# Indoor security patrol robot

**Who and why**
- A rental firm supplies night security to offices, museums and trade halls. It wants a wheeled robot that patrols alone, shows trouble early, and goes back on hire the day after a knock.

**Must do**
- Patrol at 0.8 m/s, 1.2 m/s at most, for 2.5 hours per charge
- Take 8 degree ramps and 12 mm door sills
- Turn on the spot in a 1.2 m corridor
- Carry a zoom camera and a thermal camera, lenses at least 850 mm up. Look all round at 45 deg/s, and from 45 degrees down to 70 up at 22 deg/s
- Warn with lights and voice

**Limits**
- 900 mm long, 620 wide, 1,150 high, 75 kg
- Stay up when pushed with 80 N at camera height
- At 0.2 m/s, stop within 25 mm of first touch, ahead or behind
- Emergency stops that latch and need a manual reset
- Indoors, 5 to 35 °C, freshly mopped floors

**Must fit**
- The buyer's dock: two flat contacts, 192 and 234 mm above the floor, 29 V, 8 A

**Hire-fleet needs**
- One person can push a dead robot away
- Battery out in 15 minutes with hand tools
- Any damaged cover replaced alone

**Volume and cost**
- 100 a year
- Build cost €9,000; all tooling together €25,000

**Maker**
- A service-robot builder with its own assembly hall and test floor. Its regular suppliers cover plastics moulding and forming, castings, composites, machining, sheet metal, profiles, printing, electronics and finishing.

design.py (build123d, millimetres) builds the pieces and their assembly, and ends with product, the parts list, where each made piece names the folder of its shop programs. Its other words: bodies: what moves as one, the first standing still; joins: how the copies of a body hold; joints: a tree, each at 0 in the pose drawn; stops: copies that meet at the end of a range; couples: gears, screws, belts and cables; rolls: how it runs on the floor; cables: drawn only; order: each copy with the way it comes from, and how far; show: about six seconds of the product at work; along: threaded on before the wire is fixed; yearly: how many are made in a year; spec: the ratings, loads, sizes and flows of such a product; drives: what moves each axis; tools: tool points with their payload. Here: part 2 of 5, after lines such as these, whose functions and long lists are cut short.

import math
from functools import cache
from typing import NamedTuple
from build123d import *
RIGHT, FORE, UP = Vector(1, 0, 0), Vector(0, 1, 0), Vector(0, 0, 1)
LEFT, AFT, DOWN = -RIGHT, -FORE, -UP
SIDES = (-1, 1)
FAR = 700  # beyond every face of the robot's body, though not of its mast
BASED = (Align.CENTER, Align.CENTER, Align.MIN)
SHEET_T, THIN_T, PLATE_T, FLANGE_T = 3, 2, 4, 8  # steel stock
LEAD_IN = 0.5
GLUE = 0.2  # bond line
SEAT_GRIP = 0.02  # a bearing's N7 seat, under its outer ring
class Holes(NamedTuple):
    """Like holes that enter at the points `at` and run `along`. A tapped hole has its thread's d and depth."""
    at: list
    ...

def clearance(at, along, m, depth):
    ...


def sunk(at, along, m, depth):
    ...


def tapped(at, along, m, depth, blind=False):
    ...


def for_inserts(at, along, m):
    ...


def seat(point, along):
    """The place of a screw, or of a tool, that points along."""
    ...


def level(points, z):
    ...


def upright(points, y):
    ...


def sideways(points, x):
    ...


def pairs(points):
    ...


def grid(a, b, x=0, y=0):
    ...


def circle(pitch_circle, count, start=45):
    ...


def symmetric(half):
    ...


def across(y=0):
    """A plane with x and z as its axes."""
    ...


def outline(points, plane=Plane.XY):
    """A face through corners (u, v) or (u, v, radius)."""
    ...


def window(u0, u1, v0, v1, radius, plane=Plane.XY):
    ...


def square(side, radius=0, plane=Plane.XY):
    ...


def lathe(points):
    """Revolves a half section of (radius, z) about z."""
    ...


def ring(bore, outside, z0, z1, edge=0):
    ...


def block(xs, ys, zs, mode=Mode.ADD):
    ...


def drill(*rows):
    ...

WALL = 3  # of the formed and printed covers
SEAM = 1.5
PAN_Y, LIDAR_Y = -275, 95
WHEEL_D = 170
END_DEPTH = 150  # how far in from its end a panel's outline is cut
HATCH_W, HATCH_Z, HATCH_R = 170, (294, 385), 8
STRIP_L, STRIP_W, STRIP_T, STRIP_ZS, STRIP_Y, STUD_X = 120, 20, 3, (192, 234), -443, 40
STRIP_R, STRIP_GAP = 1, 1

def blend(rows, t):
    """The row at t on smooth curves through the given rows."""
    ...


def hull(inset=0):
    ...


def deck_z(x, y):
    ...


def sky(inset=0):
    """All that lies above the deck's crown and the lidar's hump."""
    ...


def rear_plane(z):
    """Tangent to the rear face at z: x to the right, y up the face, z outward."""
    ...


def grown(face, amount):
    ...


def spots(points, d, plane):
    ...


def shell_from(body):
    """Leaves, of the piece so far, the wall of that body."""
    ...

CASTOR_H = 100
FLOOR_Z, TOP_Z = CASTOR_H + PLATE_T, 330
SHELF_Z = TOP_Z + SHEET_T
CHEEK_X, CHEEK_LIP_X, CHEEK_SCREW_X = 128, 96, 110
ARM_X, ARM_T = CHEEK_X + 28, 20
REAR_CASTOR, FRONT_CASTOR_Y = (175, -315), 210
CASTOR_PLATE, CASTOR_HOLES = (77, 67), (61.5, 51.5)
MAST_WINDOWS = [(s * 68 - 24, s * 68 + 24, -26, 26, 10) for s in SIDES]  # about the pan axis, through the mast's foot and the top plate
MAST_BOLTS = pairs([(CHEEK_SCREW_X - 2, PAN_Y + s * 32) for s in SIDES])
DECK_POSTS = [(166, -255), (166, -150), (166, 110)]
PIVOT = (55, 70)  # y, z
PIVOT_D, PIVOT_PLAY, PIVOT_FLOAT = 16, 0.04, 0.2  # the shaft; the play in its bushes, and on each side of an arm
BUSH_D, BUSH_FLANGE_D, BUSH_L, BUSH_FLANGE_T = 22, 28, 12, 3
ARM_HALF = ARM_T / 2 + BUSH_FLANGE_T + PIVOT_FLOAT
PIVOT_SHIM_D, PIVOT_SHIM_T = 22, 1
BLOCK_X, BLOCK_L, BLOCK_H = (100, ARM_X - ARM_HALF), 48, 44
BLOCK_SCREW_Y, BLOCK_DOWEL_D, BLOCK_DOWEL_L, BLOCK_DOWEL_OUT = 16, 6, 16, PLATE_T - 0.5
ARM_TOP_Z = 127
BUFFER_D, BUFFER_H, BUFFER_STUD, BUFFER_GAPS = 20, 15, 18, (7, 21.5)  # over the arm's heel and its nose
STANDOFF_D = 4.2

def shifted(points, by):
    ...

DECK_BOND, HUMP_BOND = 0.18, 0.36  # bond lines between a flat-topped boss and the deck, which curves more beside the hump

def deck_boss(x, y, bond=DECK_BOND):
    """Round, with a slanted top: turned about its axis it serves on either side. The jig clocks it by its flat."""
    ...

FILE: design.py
def make_front_deck_boss():
    return deck_boss(*DECK_POSTS[2], HUMP_BOND)


# ---------------------------------------------------------------- Hatch and charging strips
HINGE_UP, HINGE_IN, HINGE_PIN_D, HINGE_PIN_L, KNUCKLE_R, KNUCKLE_W = 28, 7, 3, 20, 4, 10
HINGE_PLANE = rear_plane(HATCH_Z[0] + HINGE_UP).offset(-HINGE_IN)
CATCH_PLANE = rear_plane(HATCH_Z[1] - 11).offset(-7)  # between the two magnets
MAGNET_D, MAGNET_H = 4, 2
HATCH_FRAME, HATCH_FRAME_T, HATCH_OPEN = 10, 9, 90


def make_hatch():
    """A thumb on its lower edge tips it off the magnets with about 9 N: their 3.5 N act 52 above the hinge, the thumb 20 below it."""
    half, face = HATCH_W / 2 - SEAM, rear_plane(sum(HATCH_Z) / 2)
    rise = ((HATCH_Z[1] - HATCH_Z[0]) / 2 - SEAM) / face.y_dir.Z
    with BuildPart() as hatch:
        extrude(window(-half, half, -rise, rise, HATCH_R - SEAM, face), 2 * WALL, face.z_dir, both=True)
        shell_from(hull)
        for side in SIDES:
            knuckle = [(-KNUCKLE_R, HINGE_IN - 1.5), (-KNUCKLE_R, -KNUCKLE_R, KNUCKLE_R - 0.2), (KNUCKLE_R, -KNUCKLE_R, KNUCKLE_R - 0.2), (KNUCKLE_R, HINGE_IN - 1.5)]
            extrude(outline(knuckle, Plane(HINGE_PLANE.origin + RIGHT * side * (half - 0.5), HINGE_PLANE.y_dir, RIGHT)), KNUCKLE_W, LEFT * side)
            drill(Holes([HINGE_PLANE.origin + RIGHT * side * half], LEFT * side, HINGE_PIN_D + 0.3, KNUCKLE_W + 1))
        extrude(spots([(0, 0)], MAGNET_D + 6, CATCH_PLANE.offset(0.1)), 5, CATCH_PLANE.z_dir)
        drill(Holes([CATCH_PLANE.origin], CATCH_PLANE.z_dir, MAGNET_D + 0.3, MAGNET_H + 0.3))
    return hatch.part


def make_hatch_frame():
    half, (low, high) = HATCH_W / 2, HATCH_Z
    with BuildPart() as frame:
        extrude(window(-half - HATCH_FRAME, half + HATCH_FRAME, low - HATCH_FRAME - 3, high + HATCH_FRAME, HATCH_R, across(PAN_Y)), FAR, AFT)
        extrude(window(-half + 1, half - 1, low - 3, high - 4, 3, across(PAN_Y)), FAR, AFT, mode=Mode.SUBTRACT)
        add(hull(WALL + GLUE), mode=Mode.INTERSECT, clean=False)
        add(hull(HATCH_FRAME_T), mode=Mode.SUBTRACT, clean=False)
        with Locations(HINGE_PLANE):
            for side in SIDES:  # hinge lugs
                block((side * (half - 1), side * (half + HATCH_FRAME - 1)), (-6, 10), (-13, 0))
            block((-half, half), (-HINGE_IN + WALL, 10), (-13, -6))  # the open hatch rests under this bar
        with Locations(CATCH_PLANE):
            block((-10, 10), (-7, 14), (-6, -0.1))
        drill(Holes([CATCH_PLANE.origin], -CATCH_PLANE.z_dir, MAGNET_D + 0.3, MAGNET_H + GLUE),
              *(Holes([HINGE_PLANE.origin + RIGHT * side * (half - 1)], RIGHT * side, HINGE_PIN_D + 0.1, 2 * HATCH_FRAME) for side in SIDES))
    return frame.part


STUD_D, STUD_L, STUD_FLANGE = 4, 20, (5.5, 1)  # ISO 13918 PT
INSULATOR_Y = STRIP_Y + 13
STUDS = pairs([(STUD_X, z) for z in STRIP_ZS])
# On a live stud: washer, back nut, terminal, spring washer, nut. The terminal is clamped between the nuts, with no plastic in the stack
BACK_NUT_Z, TERMINAL_Z, SPRING_WASHER_Z, TERMINAL_NUT_Z = 0.8, 4, 4.8, 5.3
STRIP_SOCKET, STRIP_SOCKET_Z = (12, 12, 16), sum(STRIP_ZS) / 2


def make_charging_strip():
    with BuildPart() as strip:
        extrude(window(-STRIP_L / 2, STRIP_L / 2, -STRIP_W / 2, STRIP_W / 2, STRIP_R), STRIP_T, UP)
    return strip.part


def make_strip_insulator():
    with BuildPart() as insulator:
        extrude(window(-STRIP_L / 2 - 10, STRIP_L / 2 + 10, STRIP_ZS[0] - STRIP_W, STRIP_ZS[1] + STRIP_W, 6, across(INSULATOR_Y)), END_DEPTH, AFT)
        add(hull(WALL + GLUE), mode=Mode.INTERSECT, clean=False)
        for z in STRIP_ZS:
            extrude(window(-STRIP_L / 2, STRIP_L / 2, z - STRIP_W / 2, z + STRIP_W / 2, 3, across(INSULATOR_Y)), INSULATOR_Y - STRIP_Y - STRIP_T, AFT)
        drill(clearance(upright(STUDS, INSULATOR_Y), AFT, STUD_D, STUD_L), Holes(upright(STUDS, STRIP_Y + STRIP_T), FORE, 7, 2))
    return insulator.part


# ---------------------------------------------------------------- Mast and beacon, about the pan axis
POST_S, POST_T, POST_R = 60, 3, 6  # EN 10219 square tube
HEAD_Z = 923  # the pan-tilt's foot, so high that the cameras look 45 degrees down across the lidar cap
POST_Z = (SHELF_Z + FLANGE_T, HEAD_Z - FLANGE_T)
HEAD_PLATE_S, HEAD_BOLT_PITCH = 128, 104
BEACON_SCREW_R, BEACON_SCREW_HALF = 55, 14
BEACON_SCREWS = [*grid(2 * BEACON_SCREW_R, 2 * BEACON_SCREW_HALF), *grid(2 * BEACON_SCREW_HALF, 2 * BEACON_SCREW_R)]
MAST = [(490, 75, 71), (803.5, 63, 60)]  # z, half width, half depth
MAST_CORNER, MAST_GAP = 8, 0.8
MAST_SCREW_X, MAST_SCREW_ZS, COVER_SCREW_ZS = 38, (515, 652, 789), (545, 766)
POST_LEAD_Z, LAMP_LEAD_Z, POST_LEAD_D = 372, 846, 20  # its grommets pass an RJ45 plug
POST_HOLES = [clearance(upright([(0, z) for z in COVER_SCREW_ZS], POST_S / 2), AFT, 4, POST_T),
              Holes(upright([(0, z) for z in COVER_SCREW_ZS], -POST_S / 2), FORE, 10, POST_T),
              *(Holes([(s * POST_S / 2, 0, z)], LEFT * s, POST_LEAD_D, POST_T) for s in SIDES for z in (POST_LEAD_Z, LAMP_LEAD_Z))]
HEAD_PLATE_HOLES = [tapped(level(grid(HEAD_BOLT_PITCH, HEAD_BOLT_PITCH), FLANGE_T), DOWN, 8, FLANGE_T), sunk(level(BEACON_SCREWS, FLANGE_T), DOWN, 4, FLANGE_T),
                    Holes([(0, 0, FLANGE_T)], DOWN, 30, FLANGE_T)]


def make_mast_post():
    with BuildPart() as post:
        with BuildSketch(Plane.XY.offset(POST_Z[0])):
            RectangleRounded(POST_S, POST_S, POST_R)
            RectangleRounded(POST_S - 2 * POST_T, POST_S - 2 * POST_T, POST_R - POST_T, mode=Mode.SUBTRACT)
        extrude(amount=POST_Z[1] - POST_Z[0])
        drill(*POST_HOLES)
    return post.part


def make_mast_foot():
    with BuildPart() as foot:
        extrude(window(-CHEEK_X, CHEEK_X, -48, 48, 8), FLANGE_T, UP)
        extrude([window(*w).face() for w in MAST_WINDOWS], FLANGE_T, UP, mode=Mode.SUBTRACT)
        drill(clearance(level(shifted(MAST_BOLTS, (0, -PAN_Y)), 0), UP, 8, FLANGE_T))
    return foot.part


def make_head_plate():
    with BuildPart() as plate:
        with BuildSketch():
            RectangleRounded(HEAD_PLATE_S, HEAD_PLATE_S, 6)
        extrude(amount=FLANGE_T)
        drill(*HEAD_PLATE_HOLES)
    return plate.part


def mast_section(z, inset):
    _, x, y = blend(MAST, z)
    x, y, c = x - inset, y - inset, MAST_CORNER - 0.6 * inset
    return outline(symmetric([(x - c, -y), (x, c - y, 3), (x, y - c, 3), (x - c, y, 3)]), Plane.XY.offset(z))


MAST_BACK = Plane((0, -MAST[0][2], MAST[0][0]), RIGHT, (0, MAST[0][0] - MAST[1][0], MAST[0][2] - MAST[1][2]))  # the rear plate's outer face
MAST_PLATE_SCREWS = pairs([(MAST_SCREW_X, z - MAST[0][0]) for z in MAST_SCREW_ZS])
MAST_PLATE_HOLES = [sunk(level(MAST_PLATE_SCREWS, 0), DOWN, 3, WALL)]
MAST_INSERTS = for_inserts([MAST_BACK.from_local_coords((*p, -WALL)) for p in MAST_PLATE_SCREWS], -MAST_BACK.z_dir, 3)
COVER_INSERTS = for_inserts(upright([(0, z) for z in COVER_SCREW_ZS], POST_S / 2), FORE, 4)


def make_mast_cover():
    (low, *_), (high, *_) = MAST
    with BuildPart() as cover:
        loft([mast_section(z, 0) for z in (low, high)])
        split(bisect_by=MAST_BACK.offset(-WALL), keep=Keep.BOTTOM)
        with BuildPart(mode=Mode.SUBTRACT):  # the room inside, less the two screw rails and the front rib
            loft([mast_section(z, WALL) for z in (low, high)])
            split(bisect_by=MAST_BACK.offset(-2 * WALL), keep=Keep.BOTTOM)
            with Locations(MAST_BACK):
                for x, _ in MAST_PLATE_SCREWS[:2]:
                    block((x - 6, x + 6), (-FAR, FAR), (-15, 0), Mode.SUBTRACT)
            block((-2, 2), (POST_S / 2, FAR), (COVER_SCREW_ZS[0], high), Mode.SUBTRACT)
            for z in COVER_SCREW_ZS:
                block((-6, 6), (POST_S / 2, FAR), (z - 6, z + 6), Mode.SUBTRACT)
        block((6 - MAST_SCREW_X, MAST_SCREW_X - 6), (-FAR, 0), (0, 2 * FAR), Mode.SUBTRACT)
        add(sky(0).moved(Pos(0, -PAN_Y, MAST_GAP)), mode=Mode.INTERSECT, clean=False)
        drill(MAST_INSERTS, COVER_INSERTS)
    return cover.part


def make_mast_plate():
    (low, x0, y0), (high, x1, _) = MAST
    foot = lambda x: (x, deck_z(x, PAN_Y - y0 + WALL) + 2 * MAST_GAP - low)
    with BuildPart() as plate:
        with BuildSketch():
            with BuildLine():
                edge = ThreePointArc(foot(MAST_CORNER - x0), foot(0), foot(x0 - MAST_CORNER))
                Polyline(edge @ 1, (x1 - MAST_CORNER, high - low), (MAST_CORNER - x1, high - low), edge @ 0)
            make_face()
        extrude(amount=WALL, dir=DOWN)
        drill(*MAST_PLATE_HOLES)
    return plate.part


# Beacon: at each z, the distances from the axis to its end faces, its four slanted faces and its sides
BEACON = [(804, 86, 107, 116), (904, 86, 107, 116), (922, 67, 85, 88)]
BEACON_SLANT = 32
BEACON_CHIN = [(70, BEACON[0][0]), (BEACON[0][3], 834)]  # its underside rises to the sides
BEACON_PANEL_X = 50
LENS_T, LENS_LEDGE = 2, 2.5
BLUE_LENS = [(-26, 869, 2), (26, 869, 2), (26, 900, 2), (-26, 900, 2)]
RED_LENS = [(-26, 810, 2), (26, 837, 2), (26, 867, 2), (-26, 867, 2)]
LED_BOARD, LED_BOARD_Z, LED_BOARD_IN, LED_SCREW_X = (44, 48), 868, 12, 16
GRILLE_D, GRILLE_T, GRILLE_IN, SPEAKER_D, SPEAKER_Z = 45, 1, 3, 40, 876
LEDGE_Z, LEDGE_HALF, LEDGE_IN = POST_Z[1] - 12, 22, 46


def beacon_plan(end, slant, side):
    s, c = math.sin(math.radians(BEACON_SLANT)), math.cos(math.radians(BEACON_SLANT))
    x, y = (slant - end * c) / s, (slant - side * s) / c
    return symmetric([(x, -end), (side, -y), (side, y), (x, end)])


@cache
def beacon_body(inset):
    (z0, *wide), (z1, *_), (z2, *narrow) = BEACON
    rows = [(z0 + inset, [d - inset for d in wide]), (z1 - 0.4 * inset, [d - inset for d in wide]), (z2 - inset, [d - 0.4 * inset for d in narrow])]
    (x0, _), (x1, chin) = BEACON_CHIN
    with BuildPart() as body:
        loft([outline(beacon_plan(*d), Plane.XY.offset(z)) for z, d in rows], ruled=True)
        for side in SIDES:
            split(bisect_by=Plane((side * x0, 0, z0), z_dir=(side * (z0 - chin), 0, x1 - x0)).offset(inset))
        if not inset:
            fillet([e for e in body.edges() if e.center().Z < z2 - 1], 2.5)
    return body.part


def lens_plane(end):
    """On a slanted face of the right pod, rear (-1) or front (1): x towards the side, y up, z outward at the rear and inward at the front."""
    a, b = (Vector(x, -end * y) for x, y in beacon_plan(*BEACON[0][1:])[:2])
    return Plane((a + b) / 2, b - a, (b - a).cross(UP))


def beacon_shell():
    """What the pods and the dark panels are cut from: the wall, and four ledges under the head plate."""
    with BuildPart() as shell:
        add(beacon_body(0))
        with BuildPart(mode=Mode.SUBTRACT):
            add(beacon_body(WALL))
            with PolarLocations(0, 4):
                block((LEDGE_IN, HEAD_PLATE_S / 2 + 8), (-LEDGE_HALF, LEDGE_HALF), (LEDGE_Z, HEAD_Z), Mode.SUBTRACT)
        extrude(square(HEAD_PLATE_S + 0.8, 0, Plane.XY.offset(POST_Z[1])), FAR, UP, mode=Mode.SUBTRACT)
        extrude(square(POST_S + 6), BEACON[0][0] + 2 * WALL, UP, mode=Mode.SUBTRACT)
        drill(for_inserts(level(BEACON_SCREWS, POST_Z[1]), DOWN, 4))
    return shell.part


def make_beacon_pod():
    side = Plane((BEACON[0][3], 0, SPEAKER_Z), FORE, RIGHT)
    with BuildPart() as pod:
        add(beacon_shell())
        with BuildPart(mode=Mode.INTERSECT):
            block((BEACON_PANEL_X + 0.2, FAR), (-FAR, FAR), (0, 2 * FAR))
            block((0, FAR), (-LEDGE_HALF, LEDGE_HALF), (LEDGE_Z - 1, HEAD_Z))
        extrude(spots([(0, 0)], GRILLE_D + 6, side.offset(-1)), GRILLE_IN + GRILLE_T + 1, LEFT)
        drill(Holes([side.origin], LEFT, GRILLE_D + 0.6, GRILLE_IN + GRILLE_T), Holes([side.origin], LEFT, SPEAKER_D - 5, 10))
        for end in SIDES:
            face = lens_plane(end)
            inward = face.z_dir * end
            for lens in (BLUE_LENS, RED_LENS):
                extrude(grown(outline(lens, face), 0.2), LENS_T, inward, mode=Mode.SUBTRACT)
                extrude(grown(outline([p[:2] for p in lens], face), -LENS_LEDGE), WALL + 0.5, inward, mode=Mode.SUBTRACT)
            posts = [face.from_local_coords((s * LED_SCREW_X, LED_BOARD_Z, 0)) + inward * LED_BOARD_IN for s in SIDES]
            with Locations(*[seat(p, inward) for p in posts]):
                Cylinder(3.3, LED_BOARD_IN - LENS_T - 0.4, align=BASED)
            drill(Holes(posts, -inward, 2.3, 8.6))
    return pod.part


def make_beacon_panel():
    with BuildPart() as panel:
        add(beacon_shell())
        block((-BEACON_PANEL_X, BEACON_PANEL_X), (-FAR, -0.2), (0, 2 * FAR), Mode.INTERSECT)
        block((-FAR, FAR), (-LEDGE_HALF - 1, 0), (LEDGE_Z - 1, HEAD_Z), Mode.SUBTRACT)
    return panel.part


def lens(points):
    with BuildPart() as part:
        extrude(outline([(u, z - LED_BOARD_Z, r) for u, z, r in points]), LENS_T / 2, UP, both=True)
    return part.part


def make_blue_lens():
    return lens(BLUE_LENS)


def make_red_lens():
    return lens(RED_LENS)


def make_speaker_grille():
    with BuildPart() as grille:
        with BuildSketch():
            Circle(GRILLE_D / 2)
            with Locations((0, 0), *circle(10, 6), *circle(20, 12), *circle(30, 18)):
                Circle(1.25, mode=Mode.SUBTRACT)
        extrude(amount=GRILLE_T)
    return grille.part


CAP_D, CAP_RIM, CAP_H = 152, 4, 14


def make_lidar_cap():
    with BuildPart() as cap:
        with BuildSketch(Plane.XZ):
            with BuildLine():
                Polyline((0, CAP_H), (0, 0), (CAP_D / 2 - 1, 0), (CAP_D / 2, 1), (CAP_D / 2, CAP_RIM))
                TangentArc((0, CAP_H), (CAP_D / 2, CAP_RIM), tangent=(1, 0))
            make_face()
        revolve(axis=Axis.Z)
    return cap.part


# ---------------------------------------------------------------- Hub motors and swing arms
# Along the axle, z runs outward from the arm's outer face; +x is up.
TYRE_W, HUB_MID = 50, 49
RIM_D, RIM_BORE, RIM_LAND_D, RIM_W = 140, 124, 121, 42
COVER_D, COVER_T, COVER_BOSS_D, COVER_NOSE, COVER_SPIGOT = 146, 4, 50, 4, 2
COVER_SCREWS = circle(132, 6, 0)
HUB_BEARING = (20, 42, 12)  # 6004
HUB_SEAL = (25, 35, 7)
MAGNET_BORE, MAGNET_W = 111, 28
STATOR_D, STATOR_BORE, STATOR_W, WINDING_W, COILS = 110, 76, 26, 34, 27
AXLE_D, AXLE_BORE, AXLE_COLLAR_D, AXLE_SEAT_D, AXLE_THREAD, AXLE_PITCH = 20, 10, 28, 24, 16, 1.5
AXLE_END, AXLE_WASHER_T = -34, 3
KEY_W, KEY_L, KEY_DEPTH = 6, 14, 3.5  # DIN 6885 A
PRESS = 0.04  # between two made pieces
RIM_Z = (HUB_MID - RIM_W / 2, HUB_MID + RIM_W / 2)
COLLAR_Z = (RIM_Z[0] + HUB_BEARING[2], RIM_Z[1] - HUB_BEARING[2])  # between the bearings
WEB_Z = (COLLAR_Z[0] + 11, COLLAR_Z[1] - 1)  # the stator carrier's web, which butts on the collar
CARRIER_RIM_Z, CARRIER_RIM_BORE, CARRIER_LIP_D = (COLLAR_Z[0] + 2, HUB_MID + STATOR_W / 2), 69, 79
AXLE_LEAD_Z, AXLE_LEAD_D = (COLLAR_Z[0] + WEB_Z[0]) / 2, 9
WHEEL_RING = (COVER_BOSS_D, 58, 5)  # encoder: bore, outside, width
READER_ANGLE = 45
# The brake's magnet is screwed to the arm round the seal sleeve, and its armature to the inner cover. Without current it holds.
BRAKE_D, BRAKE_GAP, BRAKE_PITCH_CIRCLE, ARMATURE_BORE, ARMATURE_T = 80, 0.3, 56, 55, 4
# The air gap is set to 0.3 +0.1/-0 by shim rings between arm and seal sleeve: 0.5 of them as drawn, 0.1 to 0.9 as needed, in steps of 0.05.
# They are chosen with the magnet lying on the armature, and the gap is proved with a feeler at the rim once the axle nut is tight.
# The axle is hollow, so its nut is tightened to 35 N m only, with threadlocker.
SHIM_D, SHIM_T = 28, 0.5
ARMATURE_Z = RIM_Z[0] - COVER_T - ARMATURE_T
BRAKE_SCREWS, ARMATURE_SCREWS = circle(BRAKE_PITCH_CIRCLE, 4), circle(68, 3, 0)


def groove(r, floor, z, width):
    return [(r, z), (floor, z), (floor, z + width), (r, z + width)]


def shaft_end(r, z, way):
    """A chamfered end at z: the first (-1) or the last (1) of a rising profile."""
    return [(r - LEAD_IN, z), (r, z - way * LEAD_IN)][::-way]


AXLE_PROFILE = [(AXLE_THREAD / 2 - 1.2, AXLE_END), (AXLE_THREAD / 2, AXLE_END + 1.2), (AXLE_THREAD / 2, -ARM_T), (6.8, -ARM_T), (6.8, 3 - ARM_T), *shaft_end(AXLE_D / 2, 3 - ARM_T, -1),
                (AXLE_D / 2, COLLAR_Z[0]), (AXLE_COLLAR_D / 2, COLLAR_Z[0]), (AXLE_COLLAR_D / 2, WEB_Z[0]), ((AXLE_SEAT_D + PRESS) / 2, WEB_Z[0]),
                *shaft_end((AXLE_SEAT_D + PRESS) / 2, COLLAR_Z[1], 1), (AXLE_D / 2, COLLAR_Z[1]), *groove(AXLE_D / 2, 9.5, RIM_Z[1], 1.3), *shaft_end(AXLE_D / 2, RIM_Z[1] + 3.5, 1)]
AXLE_BORES = Holes([(0, 0, AXLE_END)], UP, AXLE_BORE, WEB_Z[0] - AXLE_END, blind=True)
AXLE_LEAD = Holes([(AXLE_COLLAR_D / 2, 0, AXLE_LEAD_Z)], LEFT, AXLE_LEAD_D, AXLE_COLLAR_D / 2)
KEY_PLANE = Plane((AXLE_D / 2 - KEY_DEPTH, 0, -9), UP, RIGHT)


def key_outline(plane=Plane.XY):
    with BuildSketch(plane) as sketch:
        SlotOverall(KEY_L, KEY_W)
    return sketch.sketch


def solid_section(profile):
    return [(0, profile[0][1]), *profile, (0, profile[-1][1])]


def make_axle():
    """Its seat is knurled under the stator carrier, whose aluminium loosens as it warms."""
    with BuildPart() as axle:
        lathe(solid_section(AXLE_PROFILE))
        extrude(key_outline(KEY_PLANE), KEY_W, RIGHT, mode=Mode.SUBTRACT)
        drill(AXLE_BORES, AXLE_LEAD)
    return axle.part


def turned(profile, *holes):
    with BuildPart() as part:
        lathe(profile)
        if holes:
            drill(*holes)
    return part.part


def make_seal_sleeve():
    return turned(ring(AXLE_D + 0.1, HUB_SEAL[0], SHIM_T, RIM_Z[0], LEAD_IN))


COVER_HOLES = clearance(level(COVER_SCREWS, -COVER_T), UP, 4, COVER_T)


def make_hub_cover():
    """z = 0 is the face on the rim."""
    seal, seat_r, boss, nose = HUB_SEAL[1] / 2, (HUB_BEARING[1] - SEAT_GRIP) / 2, COVER_BOSS_D / 2, -COVER_T - COVER_NOSE
    return turned([(seal + LEAD_IN, nose), (boss - 2, nose), (boss + 2, -COVER_T), *shaft_end(COVER_D / 2, -COVER_T, -1), (COVER_D / 2, 0),
                   (RIM_BORE / 2 - 0.03, 0), *shaft_end(RIM_BORE / 2 - 0.03, COVER_SPIGOT, 1), (boss - 0.03, COVER_SPIGOT), *shaft_end(boss - 0.03, HUB_BEARING[2], 1),
                   (seat_r + LEAD_IN, HUB_BEARING[2]), (seat_r, HUB_BEARING[2] - LEAD_IN), (seat_r, 0), (seal, 0), (seal, nose + LEAD_IN)], COVER_HOLES)


ARMATURE_HOLES = tapped(level(ARMATURE_SCREWS, -COVER_T), UP, 4, COVER_T + COVER_SPIGOT)


def make_brake_cover():
    """The inner cover: a hub cover that is tapped for the brake's armature."""
    with BuildPart() as cover:
        add(make_hub_cover())
        drill(ARMATURE_HOLES)
    return cover.part


def make_brake_magnet():
    bore, recess, face = HUB_SEAL[0] / 2 + 0.05, SHIM_D / 2 + 0.5, ARMATURE_Z - BRAKE_GAP
    return turned([(bore, 1.5), (recess, 1.5), (recess, 0), (BRAKE_D / 2, 0), (BRAKE_D / 2, face), (ARMATURE_BORE / 2, face), (ARMATURE_BORE / 2, face - 2.5), (bore, face - 2.5)],
                  Holes(level(BRAKE_SCREWS, 0), UP, 4, 12))


ARMATURE_SEATS = sunk(level(ARMATURE_SCREWS, ARMATURE_Z), UP, 4, ARMATURE_T)


def make_brake_armature():
    return turned(ring(ARMATURE_BORE, BRAKE_D, ARMATURE_Z, ARMATURE_Z + ARMATURE_T), ARMATURE_SEATS)


RIM_HOLES = [tapped(level(COVER_SCREWS, z), way, 4, 10, blind=True) for z, way in zip(RIM_Z, (UP, DOWN))]


def make_wheel_rim():
    """The magnet ring is bonded against the land. The finished drum is then let down over the stator in a press, on a pilot through its bearing."""
    bore, land, (near, far) = RIM_BORE / 2, RIM_LAND_D / 2, (HUB_MID + MAGNET_W / 2, RIM_Z[1] - COVER_SPIGOT - 0.5)
    *section, end = ring(RIM_BORE, RIM_D, *RIM_Z, LEAD_IN)
    return turned([*section, (bore, far), (land, far), (land, near), (bore, near), end], *RIM_HOLES)


CARRIER_VENTS = Holes(level(circle(58, 4, READER_ANGLE), WEB_Z[0]), UP, 8, WEB_Z[1] - WEB_Z[0])


def make_stator_carrier():
    """The stator is bonded on its rim, against the lip."""
    (start, shoulder), (near, far) = CARRIER_RIM_Z, WEB_Z
    bore, inside, rim, lip, end = AXLE_SEAT_D / 2, CARRIER_RIM_BORE / 2, STATOR_BORE / 2 - 0.03, CARRIER_LIP_D / 2, shoulder + 2
    return turned([(inside, start), *shaft_end(rim, start, -1), (rim, shoulder), (lip, shoulder), (lip, end), (inside, end), (inside, far), (bore, far),
                   (bore, near + LEAD_IN), (bore + LEAD_IN, near), (inside, near)], CARRIER_VENTS)


def make_hub_stator():
    with BuildPart() as stator:
        lathe(ring(STATOR_BORE, STATOR_D, HUB_MID - STATOR_W / 2, HUB_MID + STATOR_W / 2))
        with Locations((0, 0, HUB_MID)), PolarLocations((STATOR_BORE + STATOR_D) / 4, COILS):
            Box(10, 8, WINDING_W)
    return stator.part


def make_hub_magnet_ring():
    with BuildPart() as rotor:
        lathe(ring(MAGNET_BORE, RIM_BORE - 0.1, HUB_MID - MAGNET_W / 2, HUB_MID + MAGNET_W / 2))
        with Locations((0, 0, HUB_MID)), PolarLocations(MAGNET_BORE / 2, 30):  # gaps between the magnets
            Box(5, 1.5, MAGNET_W, mode=Mode.SUBTRACT)
    return rotor.part


def make_tyre():
    a, b, tread, bead = HUB_MID - TYRE_W / 2, HUB_MID + TYRE_W / 2, WHEEL_D / 2, COVER_D / 2 + 0.2
    bore = RIM_D / 2 - 2.5  # stretched onto the rim
    grooves = [p for k in (-12, -4, 4, 12) for p in groove(tread, tread - 2.5, HUB_MID + k - 1, 2)]
    return turned([(bead, a), (tread, a, 7), *grooves, (tread, b, 7), (bead, b), (bead, RIM_Z[1]), (bore, RIM_Z[1]), (bore, RIM_Z[0]), (bead, RIM_Z[0])])


def make_hub_cap():
    return turned([(0, 3), (HUB_SEAL[1] / 2 - 1.5, 3), (HUB_SEAL[1] / 2 - 1.5, 0), (HUB_SEAL[1] / 2, 0), (HUB_SEAL[1] / 2, 4), (0, 4)])


def make_wheel_encoder_ring():
    return turned(ring(*WHEEL_RING[:2], COLLAR_Z[1] + 1, COLLAR_Z[1] + 1 + WHEEL_RING[2]))


def make_wheel_encoder_reader():
    with BuildPart() as reader:
        with PolarLocations(0, 1, READER_ANGLE):
            block((WHEEL_RING[1] / 2 + 0.5, CARRIER_RIM_BORE / 2 - 1), (-7, 7), (WEB_Z[1], COLLAR_Z[1] + 6))
    return reader.part


# The arm is drawn in y and z of the robot, which are its own x and y, about the pivot.
ARM_AXLE = (-PIVOT[0], WHEEL_D / 2 - PIVOT[1])
ARM_TOP, ARM_SEAT, ARM_CASTOR, ARM_BOSS_R = ARM_TOP_Z - PIVOT[1], FLOOR_Z - PIVOT[1], FRONT_CASTOR_Y - PIVOT[0], 36
ARM_HEEL, ARM_BELLY, ARM_NECK, ARM_NOSE = ARM_AXLE[0] - ARM_BOSS_R, ARM_AXLE[1] - ARM_BOSS_R, 100, ARM_CASTOR + CASTOR_PLATE[0] / 2
SHOE_SCREWS = [(0, k * 27) for k in (-1, 0, 1)]
BRAKE_LEAD_R = BRAKE_PITCH_CIRCLE / 2
ARM_HOLES = [Holes([(0, 0, ARM_T / 2)], DOWN, BUSH_D, ARM_T, ream=True), Holes([(*ARM_AXLE, ARM_T / 2)], DOWN, AXLE_D + 0.02, ARM_T, ream=True),
             clearance(level(shifted(BRAKE_SCREWS, ARM_AXLE), ARM_T / 2), DOWN, 4, ARM_T), Holes([(ARM_AXLE[0] - BRAKE_LEAD_R, ARM_AXLE[1], ARM_T / 2)], DOWN, 6, ARM_T),
             tapped([(ARM_CASTOR + y, ARM_SEAT, 0) for _, y in SHOE_SCREWS], FORE, 5, 14, blind=True)]
KEYWAY_TO = AXLE_D / 2 + 2.8
SEAT_STOCK, SEAT_START = 1, ARM_CASTOR - CASTOR_PLATE[0] / 2 - 3  # the shoe's seat is milled into the cut edge
ARM_OUTLINE = [(ARM_HEEL, ARM_BELLY, 30), (20, ARM_BELLY, 30), (ARM_NECK, ARM_SEAT - SEAT_STOCK, 20), (ARM_NOSE, ARM_SEAT - SEAT_STOCK), (ARM_NOSE, ARM_TOP, 5), (ARM_HEEL, ARM_TOP, 8)]


def make_swing_arm():
    with BuildPart() as arm:
        extrude(outline(ARM_OUTLINE), ARM_T / 2, UP, both=True)
        block((SEAT_START, FAR), (0, ARM_SEAT), (-ARM_T, ARM_T), Mode.SUBTRACT)
        drill(*ARM_HOLES)
        block((ARM_AXLE[0] - KEY_W / 2, ARM_AXLE[0] + KEY_W / 2), (ARM_AXLE[1], ARM_AXLE[1] + KEYWAY_TO), (-ARM_T, ARM_T), Mode.SUBTRACT)
    return arm.part


SHOE_HOLES = [clearance(level(grid(*CASTOR_HOLES[::-1]), 0), UP, 8, PLATE_T), sunk(level(SHOE_SCREWS, 0), UP, 5, PLATE_T)]


def make_castor_shoe():
    with BuildPart() as shoe:
        with BuildSketch():
            RectangleRounded(*CASTOR_PLATE[::-1], 6)
        extrude(amount=PLATE_T)
        drill(*SHOE_HOLES)
    return shoe.part


# The pivot block is drawn about the shaft's axis, with x as in the robot.
BLOCK_TOP = CASTOR_H - PIVOT[1]
BLOCK_BOTTOM, BLOCK_SET_X = BLOCK_TOP - BLOCK_H, BLOCK_X[1] - 14
BLOCK_BORE = Holes([(BLOCK_X[1], 0, 0)], LEFT, PIVOT_D + 0.02, BLOCK_X[1] - BLOCK_X[0], ream=True)
BLOCK_HOLES = [clearance([(CHEEK_SCREW_X, s * BLOCK_SCREW_Y, BLOCK_TOP) for s in SIDES], DOWN, 5, BLOCK_H),
               Holes([(CHEEK_SCREW_X, 0, BLOCK_TOP)], DOWN, BLOCK_DOWEL_D, BLOCK_DOWEL_L - BLOCK_DOWEL_OUT + 1.5, blind=True, ream=True),
               tapped([(BLOCK_SET_X, 0, BLOCK_BOTTOM)], UP, 5, -BLOCK_BOTTOM - PIVOT_D / 2 + 1)]


def block_outline():
    return outline(symmetric([(BLOCK_L / 2, BLOCK_BOTTOM, 3), (BLOCK_L / 2, BLOCK_TOP)]), Plane.YZ.offset(BLOCK_X[0]))


def make_pivot_block():
    """A dowel places it on the base plate, and the shaft lines it up with its fellow."""
    with BuildPart() as part:
        extrude(block_outline(), BLOCK_BORE.depth, RIGHT)
        drill(*(Holes([(x, 0, 0)], way, BLOCK_BORE.d, BLOCK_BORE.depth - 1, sink=BLOCK_BORE.d + 2 * LEAD_IN) for x, way in zip(BLOCK_X, (RIGHT, LEFT))), *BLOCK_HOLES)
    return part.part


PIVOT_HALF = ARM_X + ARM_HALF + PIVOT_SHIM_T
PIVOT_HOLES = [tapped([(s * PIVOT_HALF, 0, 0)], LEFT * s, 8, 17, blind=True) for s in SIDES]


def make_pivot_shaft():
    """A length of ground h6 shafting."""
    with BuildPart() as shaft:
        with BuildSketch(Plane.YZ):
            Circle(PIVOT_D / 2)
        extrude(amount=PIVOT_HALF, both=True)
        drill(*PIVOT_HOLES)
    return shaft.part


def make_pivot_bush():
    bore, end = (PIVOT_D + PIVOT_PLAY) / 2, BUSH_L - BUSH_FLANGE_T
    return turned([(bore, LEAD_IN - BUSH_FLANGE_T), (bore + LEAD_IN, -BUSH_FLANGE_T), (BUSH_FLANGE_D / 2, -BUSH_FLANGE_T), (BUSH_FLANGE_D / 2, 0), (BUSH_D / 2, 0),
                   *shaft_end(BUSH_D / 2, end, 1), (bore + LEAD_IN, end), (bore, end - LEAD_IN)])


def make_buffer():
    return turned([(0, -BUFFER_STUD), (3, -BUFFER_STUD), (3, 0), (BUFFER_D / 2, 0), (BUFFER_D / 2, BUFFER_H, 2), (0, BUFFER_H)])


# ---------------------------------------------------------------- Pan-tilt head, about the pan axis
FOOT_S, FOOT_T, FOOT_R = 130, 15, 12
COLUMN_S, COLUMN_H, COLUMN_R = 92, 53, 14
PAN_SEAL, TILT_SEAL = (48, 62, 8), (20, 30, 5)
HEAD_BEARING = (20, 32, 7)  # 6804
WORM_BEARING = (6, 13, 5)  # 686
WORM_SEAT_D = WORM_BEARING[1] - SEAT_GRIP / 2
JOURNAL_D, SHOULDER_D, OUTER_SHOULDER_D = HEAD_BEARING[0], 23.5, 28
# The head bearings are pressed in by their outer rings only. Their inner rings slide on by hand, and are fixed with a retaining compound that lets them be drawn off again.
SLIP_FIT = 0.02
JOURNAL_R = (JOURNAL_D - SLIP_FIT) / 2
WELL_D, WELL_FLOOR = 56, 14
SPINDLE_Z = HEAD_Z + WELL_FLOOR
SPINDLE_SCREWS = circle(34, 4)
PAN_HUB_Z, PAN_HUB_H, PAN_HUB_SHOULDER = 946, 33, 3
PAN_HUB_SCREWS = circle(40, 4)
CASE_W, CASE_L, CASE_R, CASE_SIDE_T, CASE_END_T = 116, 124, 6, 5, 3
CASE_FLOOR_T, CASE_Z, CASE_LID_T = 5, (983, 1097), 3
CASE_SCREWS = grid(103, 111)
TILT_Z = 1042
CASE_IN = CASE_W / 2 - CASE_SIDE_T
CARRIER_D, CARRIER_FLANGE_D, CARRIER_FLANGE_T, CARRIER_L = 38, 56, 4, 11
CARRIER_SCREWS = circle(47, 4)
CAMERA_X, CAMERA_W, CAMERA_H, CAMERA_L, CAMERA_T, CAMERA_R = 112.5, 96, 112, 112, 4, 5

CAMERA_SCREWS = grid(83, 80)
# Tilt stops: in the gap on each side, a screw's head on the housing runs between two on the case. They meet 5 degrees beyond the controller's -50 and 80
TILT_RANGE, TILT_STOP_R, TILT_STOP_D = (-55, 85), CAMERA_SCREWS[-1][1], 8.5
TILT_STOP_ANGLES = [end - 90 + s * 2 * math.degrees(math.asin(TILT_STOP_D / 2 / TILT_STOP_R)) for s, end in zip(SIDES, TILT_RANGE)]
TILT_STOPS = [circle(2 * TILT_STOP_R, 1, angle)[0] for angle in TILT_STOP_ANGLES]
LID_T, BEZEL_T, GASKET_STOCK, GASKET_T = 4, 6, 1, 0.8  # the gasket as cut, and as squeezed
GLASS_D, GLASS_T, APERTURE_D = 54, 2, 44
CAMERA_HUB_D, CAMERA_HUB_T, SHAFT_END_D = 44, 12, 18
CAMERA_HUB_SCREWS = circle(33, 4)
MODULE, MODULE_FRONT, MODULE_LIFT = (50, 60), 30, 20
MODULE_BACKS, MODULE_SOCKET = (-26, -38), (20, 11, 10)  # thermal and zoom; the socket on the back takes its plug from the side
SHADE_T, SHADE_GAP, SHADE_R, SHADE_Y, SHADE_LIP_Z = 1.5, 2, 7, (-66, 78), 19
SHADE_TOP_X, SHADE_SIDE_Z, SHADE_SCREW_Y = 25, 31, 30

# Worm stage, the same for both axes. Its own frame: z is the wheel's axis and rises from the mounting face, the worm lies along x.
# The lead angle of 4.8 degrees locks itself, and the teeth bear about 6 N m. The wheel sits on its hub by a tolerance ring that slips at 4 N m,
# above the motor's 2.4: a hand turns the head without harm, and the encoder on the hub keeps the true angle.
# The bracket swings 0.3 each way about its dowel to set the mesh, before its two screws are tightened in their wide holes.
# Worm and wheel are then coated with a synthetic NLGI 2 gear grease that suits bronze; the tolerance ring stays dry.
MODULE_M, WHEEL_TEETH, WORM_D, BACKLASH, PRESSURE_ANGLE = 1, 40, 12, 0.08, 20
LEAD_ANGLE = math.degrees(math.asin(MODULE_M / WORM_D))
WORM_LEAD = math.pi * MODULE_M / math.cos(math.radians(LEAD_ANGLE))
WHEEL_R = WORM_LEAD * WHEEL_TEETH / 2 / math.pi
WORM_Y, WORM_Z, MOTOR_X = round(WHEEL_R + WORM_D / 2, 2), 25, -26
WHEEL_Z, WHEEL_HUB_D, WHEEL_HUB_L, WHEEL_FACE, WHEEL_SET_Z = 6, 28, 15, 8, 5
WHEEL_TOP = WHEEL_HUB_L + WHEEL_FACE
CLUTCH_FLANGE_D, CLUTCH_L = 33, WHEEL_TOP + 1.5
CLUTCH_CLIP_D, CLUTCH_CLIP_W = 26.6, 1.6  # DIN 471 groove
SLIP_D, SLIP_Z, SLIP_W = 26.5, WHEEL_HUB_L + 1, 6  # the tolerance ring's groove
WORM_THREAD_Z, WORM_JOURNAL_Z, WORM_SET_Z = (19, 33), 42, 10
BRACKET_BASE_T, BRACKET_PLATE_T, BRACKET_LUG_X, BRACKET_LUG_HALF = 6, 4, (14, 21), 9.5
BRACKET_SCREWS, BRACKET_DOWEL, DOWEL_D, DOWEL_L = pairs([(14, 41.5)]), (-17, 30), 3, 10
STAGE_HOLE_D, STAGE_WELL_D, STAGE_WELL = 5.2, 10, 2.4
READER_SCREWS = pairs([(5, -32)])
HEAD_RING = (WHEEL_HUB_D, 38, 5)  # encoder: bore, outside, width
FLAT_R = 9.5
MOTOR_S, MOTOR_L, MOTOR_PITCH, MOTOR_PILOT, MOTOR_SHAFT_D, MOTOR_SHAFT_L, MOTOR_FLAT = 42.3, 20, 31, 22, 5, 22, 2  # NEMA 17
PAN_STAGE = Plane((0, 0, CASE_Z[0]))
TILT_STAGE = Plane((CASE_IN, 0, TILT_Z), AFT, LEFT)
MOTOR_PLANE = Plane((MOTOR_X, WORM_Y, WORM_Z), FORE, RIGHT)
HEAD_BOARD, HEAD_BOARD_X, HEAD_BOARD_HOLES = (50, 96), -21, grid(42, 88)

PEDESTAL_HOLES = [clearance(level(grid(HEAD_BOLT_PITCH, HEAD_BOLT_PITCH), FOOT_T), DOWN, 8, FOOT_T), Holes([(0, 0, WELL_FLOOR)], DOWN, JOURNAL_D, WELL_FLOOR, ream=True),
                  clearance(level(SPINDLE_SCREWS, WELL_FLOOR), DOWN, 4, WELL_FLOOR), Holes(level(SPINDLE_SCREWS, 0), UP, 8, 5),
                  tapped([(-FOOT_S / 2, 0, FOOT_T / 2)], RIGHT, 4, 8, blind=True)]


def make_pedestal():
    with BuildPart() as pedestal:
        extrude(square(FOOT_S, FOOT_R), FOOT_T, UP)
        extrude(square(COLUMN_S, COLUMN_R), COLUMN_H, UP)
        top = [(0, 0, COLUMN_H)]
        drill(Holes(top, DOWN, WELL_D, COLUMN_H - WELL_FLOOR), Holes(top, DOWN, PAN_SEAL[1], PAN_SEAL[2], sink=PAN_SEAL[1] + 2 * LEAD_IN), *PEDESTAL_HOLES)
    return pedestal.part


SPINDLE_BORE, SPINDLE_FLANGE_D, SPINDLE_FLANGE_T = 12.5, 44, 6
SPINDLE_SEAT = PAN_HUB_Z + PAN_HUB_SHOULDER - SPINDLE_Z
SPINDLE_WHEEL = CASE_Z[0] + WHEEL_Z - SPINDLE_Z
SPINDLE_CLIP = SPINDLE_WHEEL + CLUTCH_L
SPINDLE_TOP, SPINDLE_FOOT = SPINDLE_CLIP + 7, -6
# The slip ring's short tail ends in a slim plug, which goes down the bore ahead of it; a set screw holds each, so both lift out again.
# The mast's harness ends in the mating socket, which is drawn up through the head plate, latched on under the pedestal and let down with the head.
SLIP_RING_D, SLIP_RING_L, HEAD_PLUG_D, HEAD_PLUG_L, HEAD_SOCKET_L = 12.4, 24, 12.3, 30, 30
NOSE_D, NOSE_L, LATCH_Z, LATCH_H = 9, 10, 5, 0.4  # the socket's nose in the plug
SPINDLE_SET_ZS = (SPINDLE_FOOT / 2, SPINDLE_TOP - 3)
SPINDLE_PROFILE = [*shaft_end(JOURNAL_D / 2 - 0.02, SPINDLE_FOOT, -1), (JOURNAL_D / 2 - 0.02, 0), (SPINDLE_FLANGE_D / 2, 0), *shaft_end(SPINDLE_FLANGE_D / 2, SPINDLE_FLANGE_T, 1),
                   (SHOULDER_D / 2, SPINDLE_FLANGE_T), (SHOULDER_D / 2, SPINDLE_SEAT), (JOURNAL_R, SPINDLE_SEAT), *groove(JOURNAL_R, 9.5, SPINDLE_CLIP, 1.3), *shaft_end(JOURNAL_R, SPINDLE_TOP, 1)]
SPINDLE_HOLES = [tapped(level(SPINDLE_SCREWS, 0), UP, 4, SPINDLE_FLANGE_T), tapped([(0, -JOURNAL_D / 2, z) for z in SPINDLE_SET_ZS], FORE, 3, 4.5)]
FLAT_L = 8


def make_pan_spindle():
    with BuildPart() as spindle:
        lathe([(SPINDLE_BORE / 2, SPINDLE_PROFILE[0][1]), *SPINDLE_PROFILE, (SPINDLE_BORE / 2, SPINDLE_TOP)])
        block((-FAR, FAR), (FLAT_R, FAR), [SPINDLE_WHEEL + WHEEL_SET_Z + s * FLAT_L / 2 for s in SIDES], Mode.SUBTRACT)
        drill(*SPINDLE_HOLES)
    return spindle.part


PAN_HUB_HOLES = [tapped(level(PAN_HUB_SCREWS, PAN_HUB_H), DOWN, 3, 8, blind=True)]


def make_pan_hub():
    bore = (HEAD_BEARING[1] - SEAT_GRIP) / 2
    return turned([(OUTER_SHOULDER_D / 2, 0), (PAN_SEAL[0] / 2 - 1, 0), (PAN_SEAL[0] / 2, 2), *shaft_end(PAN_SEAL[0] / 2, PAN_HUB_H, 1), (bore + LEAD_IN, PAN_HUB_H), (bore, PAN_HUB_H - LEAD_IN),
                   (bore, PAN_HUB_SHOULDER), (OUTER_SHOULDER_D / 2, PAN_HUB_SHOULDER)], *PAN_HUB_HOLES)


def make_bearing_spacer():
    return turned(ring(OUTER_SHOULDER_D, HEAD_BEARING[1] - 0.1, 0, PAN_HUB_H - PAN_HUB_SHOULDER - 2 * HEAD_BEARING[2]))


def make_wheel_spacer():
    return turned(ring(JOURNAL_D + 0.1, SHOULDER_D, 0, CASE_Z[0] + WHEEL_Z - PAN_HUB_Z - PAN_HUB_H))


def case_outline():
    return window(-CASE_W / 2, CASE_W / 2, -CASE_L / 2, CASE_L / 2, CASE_R)


def case_room():
    x, y = CASE_IN, CASE_L / 2 - CASE_END_T
    quarter = [(x - 7, y, 1.5), (x - 7, y - 9, 2), (x, y - 9, 1.5)]
    return outline(symmetric([*quarter, *((u, -v, r) for u, v, r in quarter[::-1])]))


FLOOR_RECESS = PAN_HUB_Z + PAN_HUB_H - CASE_Z[0] + CASE_FLOOR_T
FLOOR_WELLS = Holes(level(BRACKET_SCREWS, 0), UP, STAGE_WELL_D, STAGE_WELL)
CASE_FLOOR_HOLES = [sunk(level(CASE_SCREWS, 0), UP, 4, CASE_FLOOR_T), sunk(level(READER_SCREWS, 0), UP, 3, CASE_FLOOR_T), sunk(level(PAN_HUB_SCREWS, CASE_FLOOR_T), DOWN, 3, CASE_FLOOR_T),
                    Holes(level(BRACKET_SCREWS, 0), UP, STAGE_HOLE_D, CASE_FLOOR_T), Holes([(*BRACKET_DOWEL, 0)], UP, DOWEL_D, CASE_FLOOR_T, ream=True)]


def make_case_floor():
    with BuildPart() as floor:
        extrude(case_outline(), CASE_FLOOR_T, UP)
        drill(Holes([(0, 0, 0)], UP, PAN_SEAL[0] + 0.1, FLOOR_RECESS), Holes([(0, 0, 0)], UP, OUTER_SHOULDER_D, CASE_FLOOR_T), FLOOR_WELLS, *CASE_FLOOR_HOLES)
    return floor.part


def on_tilt_wall(points):
    return [TILT_STAGE.from_local_coords((*p, -CASE_SIDE_T)) for p in points]


CASE_WELLS = Holes(on_tilt_wall(BRACKET_SCREWS), LEFT, STAGE_WELL_D, STAGE_WELL)
CASE_STOP_HOLES = [tapped(sideways(shifted(TILT_STOPS, (0, TILT_Z)), s * CASE_W / 2), LEFT * s, 5, CASE_SIDE_T) for s in SIDES]
CASE_HOLES = [*(tapped(level(CASE_SCREWS, z), way, 4, 10, blind=True) for z, way in zip(CASE_Z, (UP, DOWN))),
              *(tapped(sideways(shifted(CARRIER_SCREWS, (0, TILT_Z)), s * CASE_W / 2), LEFT * s, 3, CASE_SIDE_T) for s in SIDES),
              Holes(on_tilt_wall(BRACKET_SCREWS), LEFT, STAGE_HOLE_D, CASE_SIDE_T), Holes(on_tilt_wall([BRACKET_DOWEL]), LEFT, DOWEL_D, CASE_SIDE_T, ream=True),
              sunk(on_tilt_wall(READER_SCREWS), LEFT, 3, CASE_SIDE_T), *CASE_STOP_HOLES]


def make_centre_case():
    with BuildPart() as case:
        with BuildSketch(Plane.XY.offset(CASE_Z[0])):
            add(case_outline())
            add(case_room(), mode=Mode.SUBTRACT)
        extrude(amount=CASE_Z[1] - CASE_Z[0], dir=UP)
        drill(Holes([(CASE_W / 2, 0, TILT_Z)], LEFT, CARRIER_D, CASE_W), CASE_WELLS, *CASE_HOLES)
    return case.part


HEAD_BOARD_SCREWS = shifted(HEAD_BOARD_HOLES, (HEAD_BOARD_X, 0))
CASE_LID_HOLES = [clearance(level(CASE_SCREWS, 0), UP, 4, CASE_LID_T), Holes(level(HEAD_BOARD_SCREWS, CASE_LID_T), DOWN, STANDOFF_D, CASE_LID_T)]


def make_case_lid():
    """Lid, floor and bearing carriers are bedded on the case with liquid gasket, as are the screws that pass the head's walls."""
    with BuildPart() as lid:
        extrude(case_outline(), CASE_LID_T, UP)
        drill(*CASE_LID_HOLES)
    return lid.part


CARRIER_HOLES = [sunk(level(CARRIER_SCREWS, -CARRIER_FLANGE_T), UP, 3, CARRIER_FLANGE_T)]


def make_bearing_carrier():
    """z = 0 lies on the case's side, and z runs inward."""
    seal, bore, body, shoulder = TILT_SEAL[1] / 2, (HEAD_BEARING[1] - SEAT_GRIP) / 2, CARRIER_D / 2 - 0.02, CARRIER_L - HEAD_BEARING[2]
    return turned([(seal + LEAD_IN, -CARRIER_FLANGE_T), *shaft_end(CARRIER_FLANGE_D / 2, -CARRIER_FLANGE_T, -1), (CARRIER_FLANGE_D / 2, 0), (body, 0), *shaft_end(body, CARRIER_L, 1),
                   (bore + LEAD_IN, CARRIER_L), (bore, CARRIER_L - LEAD_IN), (bore, shoulder), (seal, shoulder), (seal, LEAD_IN - CARRIER_FLANGE_T)], *CARRIER_HOLES)


SHAFT_BORE, SHAFT_LEAD_ZS = 12, (-22, -6)  # a way in for each camera's lead, which its 7 x 3 plug passes
SHAFT_STEP = CAMERA_X - CAMERA_W / 2 + CAMERA_T
SHAFT_HALF = SHAFT_STEP + CAMERA_HUB_T
SHAFT_COLLAR = CARRIER_L - CASE_W / 2
SHAFT_PROFILE = [*shaft_end(SHAFT_END_D / 2 - 0.01, -SHAFT_HALF, -1), (SHAFT_END_D / 2 - 0.01, -SHAFT_STEP), *shaft_end(JOURNAL_R, -SHAFT_STEP, -1), (JOURNAL_R, SHAFT_COLLAR),
                 (SHOULDER_D / 2, SHAFT_COLLAR), (SHOULDER_D / 2, SHAFT_COLLAR + 4), (JOURNAL_R, SHAFT_COLLAR + 4), *shaft_end(JOURNAL_R, SHAFT_STEP, 1),
                 (SHAFT_END_D / 2 - 0.01, SHAFT_STEP), *shaft_end(SHAFT_END_D / 2 - 0.01, SHAFT_HALF, 1)]
WHEEL_FLAT_Z, END_FLAT_Z, END_FLAT_R = CASE_IN - WHEEL_Z - WHEEL_SET_Z, SHAFT_HALF - CAMERA_HUB_T / 2, 8
SHAFT_LEAD = Holes([(0, JOURNAL_D / 2, z) for z in SHAFT_LEAD_ZS], AFT, 10, JOURNAL_D / 2)


def make_tilt_shaft():
    with BuildPart() as shaft:
        lathe([(SHAFT_BORE / 2, -SHAFT_HALF), *SHAFT_PROFILE, (SHAFT_BORE / 2, SHAFT_HALF)])
        block((-FAR, FAR), (FLAT_R, FAR), [WHEEL_FLAT_Z + s * FLAT_L / 2 for s in SIDES], Mode.SUBTRACT)
        for end in SIDES:
            block((-FAR, -END_FLAT_R), (-FAR, FAR), [end * END_FLAT_Z + s * FLAT_L / 2 for s in SIDES], Mode.SUBTRACT)
        drill(SHAFT_LEAD)
    return shaft.part


WHEEL_SET = tapped([(0, WHEEL_HUB_D / 2, WHEEL_SET_Z)], AFT, 4, 6)
WHEEL_TIP_R = WHEEL_R + MODULE_M


def make_clutch_hub():
    bore, hub, flange = JOURNAL_D / 2 + 0.01, WHEEL_HUB_D / 2 - 0.02, CLUTCH_FLANGE_D / 2
    return turned([(bore + LEAD_IN, 0), (SHOULDER_D / 2, 0), (SHOULDER_D / 2, 0.5), *shaft_end(hub, 0.5, -1), *groove(hub, CLUTCH_CLIP_D / 2, WHEEL_HUB_L - CLUTCH_CLIP_W, CLUTCH_CLIP_W),
                   *groove(hub, SLIP_D / 2, SLIP_Z, SLIP_W), (hub, WHEEL_TOP), (flange, WHEEL_TOP), (flange, CLUTCH_L), (bore, CLUTCH_L), (bore, LEAD_IN)], WHEEL_SET)


def make_tolerance_ring():
    with BuildPart() as band:
        lathe(ring(SLIP_D, WHEEL_HUB_D + PRESS, SLIP_Z + 0.1, SLIP_Z + SLIP_W - 0.1))
        block((0, WHEEL_HUB_D), (-1, 1), (0, CLUTCH_L), Mode.SUBTRACT)
    return band.part


def make_worm_wheel_blank():
    bore = WHEEL_HUB_D / 2
    return turned([(bore, WHEEL_HUB_L), (WHEEL_TIP_R, WHEEL_HUB_L), (WHEEL_TIP_R, WHEEL_TOP), (bore + LEAD_IN, WHEEL_TOP), (bore, WHEEL_TOP - LEAD_IN)])


def make_worm_wheel():
    """Right-hand helical teeth; half way up the face a gap lies on +x."""
    pressure = math.atan(math.tan(math.radians(PRESSURE_ANGLE)) / math.cos(math.radians(LEAD_ANGLE)))
    involute = lambda a: math.tan(a) - a
    half_gap = lambda r: (math.pi / 2 + BACKLASH / MODULE_M) / WHEEL_TEETH - involute(pressure) + involute(math.acos(min(WHEEL_R * math.cos(pressure) / r, 1)))
    flank = lambda side: [Vector(r, 0).rotate(Axis.Z, side * math.degrees(half_gap(r))) for r in (WHEEL_R - 1.25 * MODULE_M, WHEEL_R, WHEEL_TIP_R + 0.2)]
    a, b = flank(-1), flank(1)
    gap = Face(Wire([Edge.make_three_point_arc(*a), Edge.make_line(a[2], b[2]), Edge.make_three_point_arc(*b[::-1]), Edge.make_line(b[0], a[0])]))
    reach = WHEEL_FACE / 2 + 0.5
    twist = math.degrees(reach * math.tan(math.radians(LEAD_ANGLE)) / WHEEL_R)
    with BuildPart() as cut:
        loft([gap.moved(Location((0, 0, WHEEL_HUB_L + WHEEL_FACE / 2 + s * reach), s * twist)) for s in SIDES], ruled=True)
    with BuildPart() as wheel:
        add(make_worm_wheel_blank())
        with PolarLocations(0, WHEEL_TEETH):
            add(cut.part, mode=Mode.SUBTRACT)
    return wheel.part


WORM_TIP_R, WORM_ROOT_R = WORM_D / 2 + MODULE_M, WORM_D / 2 - 1.25 * MODULE_M
WORM_GAP = WORM_LEAD / 2 - 2 * (WORM_D / 2 - WORM_ROOT_R) * math.tan(math.radians(PRESSURE_ANGLE))  # at the root
WORM_CLIP = WORM_JOURNAL_Z + WORM_BEARING[2]
WORM_PROFILE = [*shaft_end(5.5, 5, -1), (5.5, 14), (4.6, 14), (4.6, WORM_THREAD_Z[0]), (WORM_TIP_R, WORM_THREAD_Z[0]), (WORM_TIP_R, WORM_THREAD_Z[1]), (4, WORM_THREAD_Z[1]),
                (4, WORM_JOURNAL_Z), (WORM_BEARING[0] / 2, WORM_JOURNAL_Z), *groove(WORM_BEARING[0] / 2, 2.5, WORM_CLIP, 0.8), *shaft_end(WORM_BEARING[0] / 2, WORM_CLIP + 3, 1)]
WORM_BORE = Holes([(0, 0, WORM_PROFILE[0][1])], UP, MOTOR_SHAFT_D + 0.02, 19, blind=True, ream=True)
WORM_SET = tapped([(5.5, 0, WORM_SET_Z)], LEFT, 3, 4)


def make_worm_blank():
    return turned(solid_section(WORM_PROFILE), WORM_BORE, WORM_SET)


def make_worm():
    """One right-hand start; its thread meets a gap of the wheel, which lies towards -x."""
    flare, start = (WORM_TIP_R + 0.2 - WORM_ROOT_R) * math.tan(math.radians(PRESSURE_ANGLE)), -MOTOR_X - 3 * WORM_LEAD
    gap = [(WORM_ROOT_R, -WORM_GAP / 2), (WORM_TIP_R + 0.2, -WORM_GAP / 2 - flare), (WORM_TIP_R + 0.2, WORM_GAP / 2 + flare), (WORM_ROOT_R, WORM_GAP / 2)]
    turn = Solid.sweep(outline(gap, Plane.XZ).face(), Edge.make_helix(WORM_LEAD, WORM_LEAD, WORM_D / 2), is_frenet=True)
    with BuildPart() as worm:
        add(make_worm_blank())
        for k in range(6):
            add(turn.moved(Pos(0, 0, start + k * WORM_LEAD)), mode=Mode.SUBTRACT, clean=False)
    return worm.part


MOTOR_SCREWS = [MOTOR_PLANE.from_local_coords((*p, BRACKET_PLATE_T)) for p in grid(MOTOR_PITCH, MOTOR_PITCH)]
KEEPER = (BRACKET_LUG_X[1], WORM_Y, WORM_Z - 9.3)
BRACKET_HOLES = [clearance(MOTOR_SCREWS, LEFT, 3, BRACKET_PLATE_T), tapped(level(BRACKET_SCREWS, 0), UP, 4, BRACKET_BASE_T),
                 Holes([(*BRACKET_DOWEL, 0)], UP, DOWEL_D + 0.02, BRACKET_BASE_T, ream=True), tapped([KEEPER], LEFT, 3, BRACKET_LUG_X[1] - BRACKET_LUG_X[0])]
BRACKET_Y = (WORM_Y - 21, WORM_Y + 21)
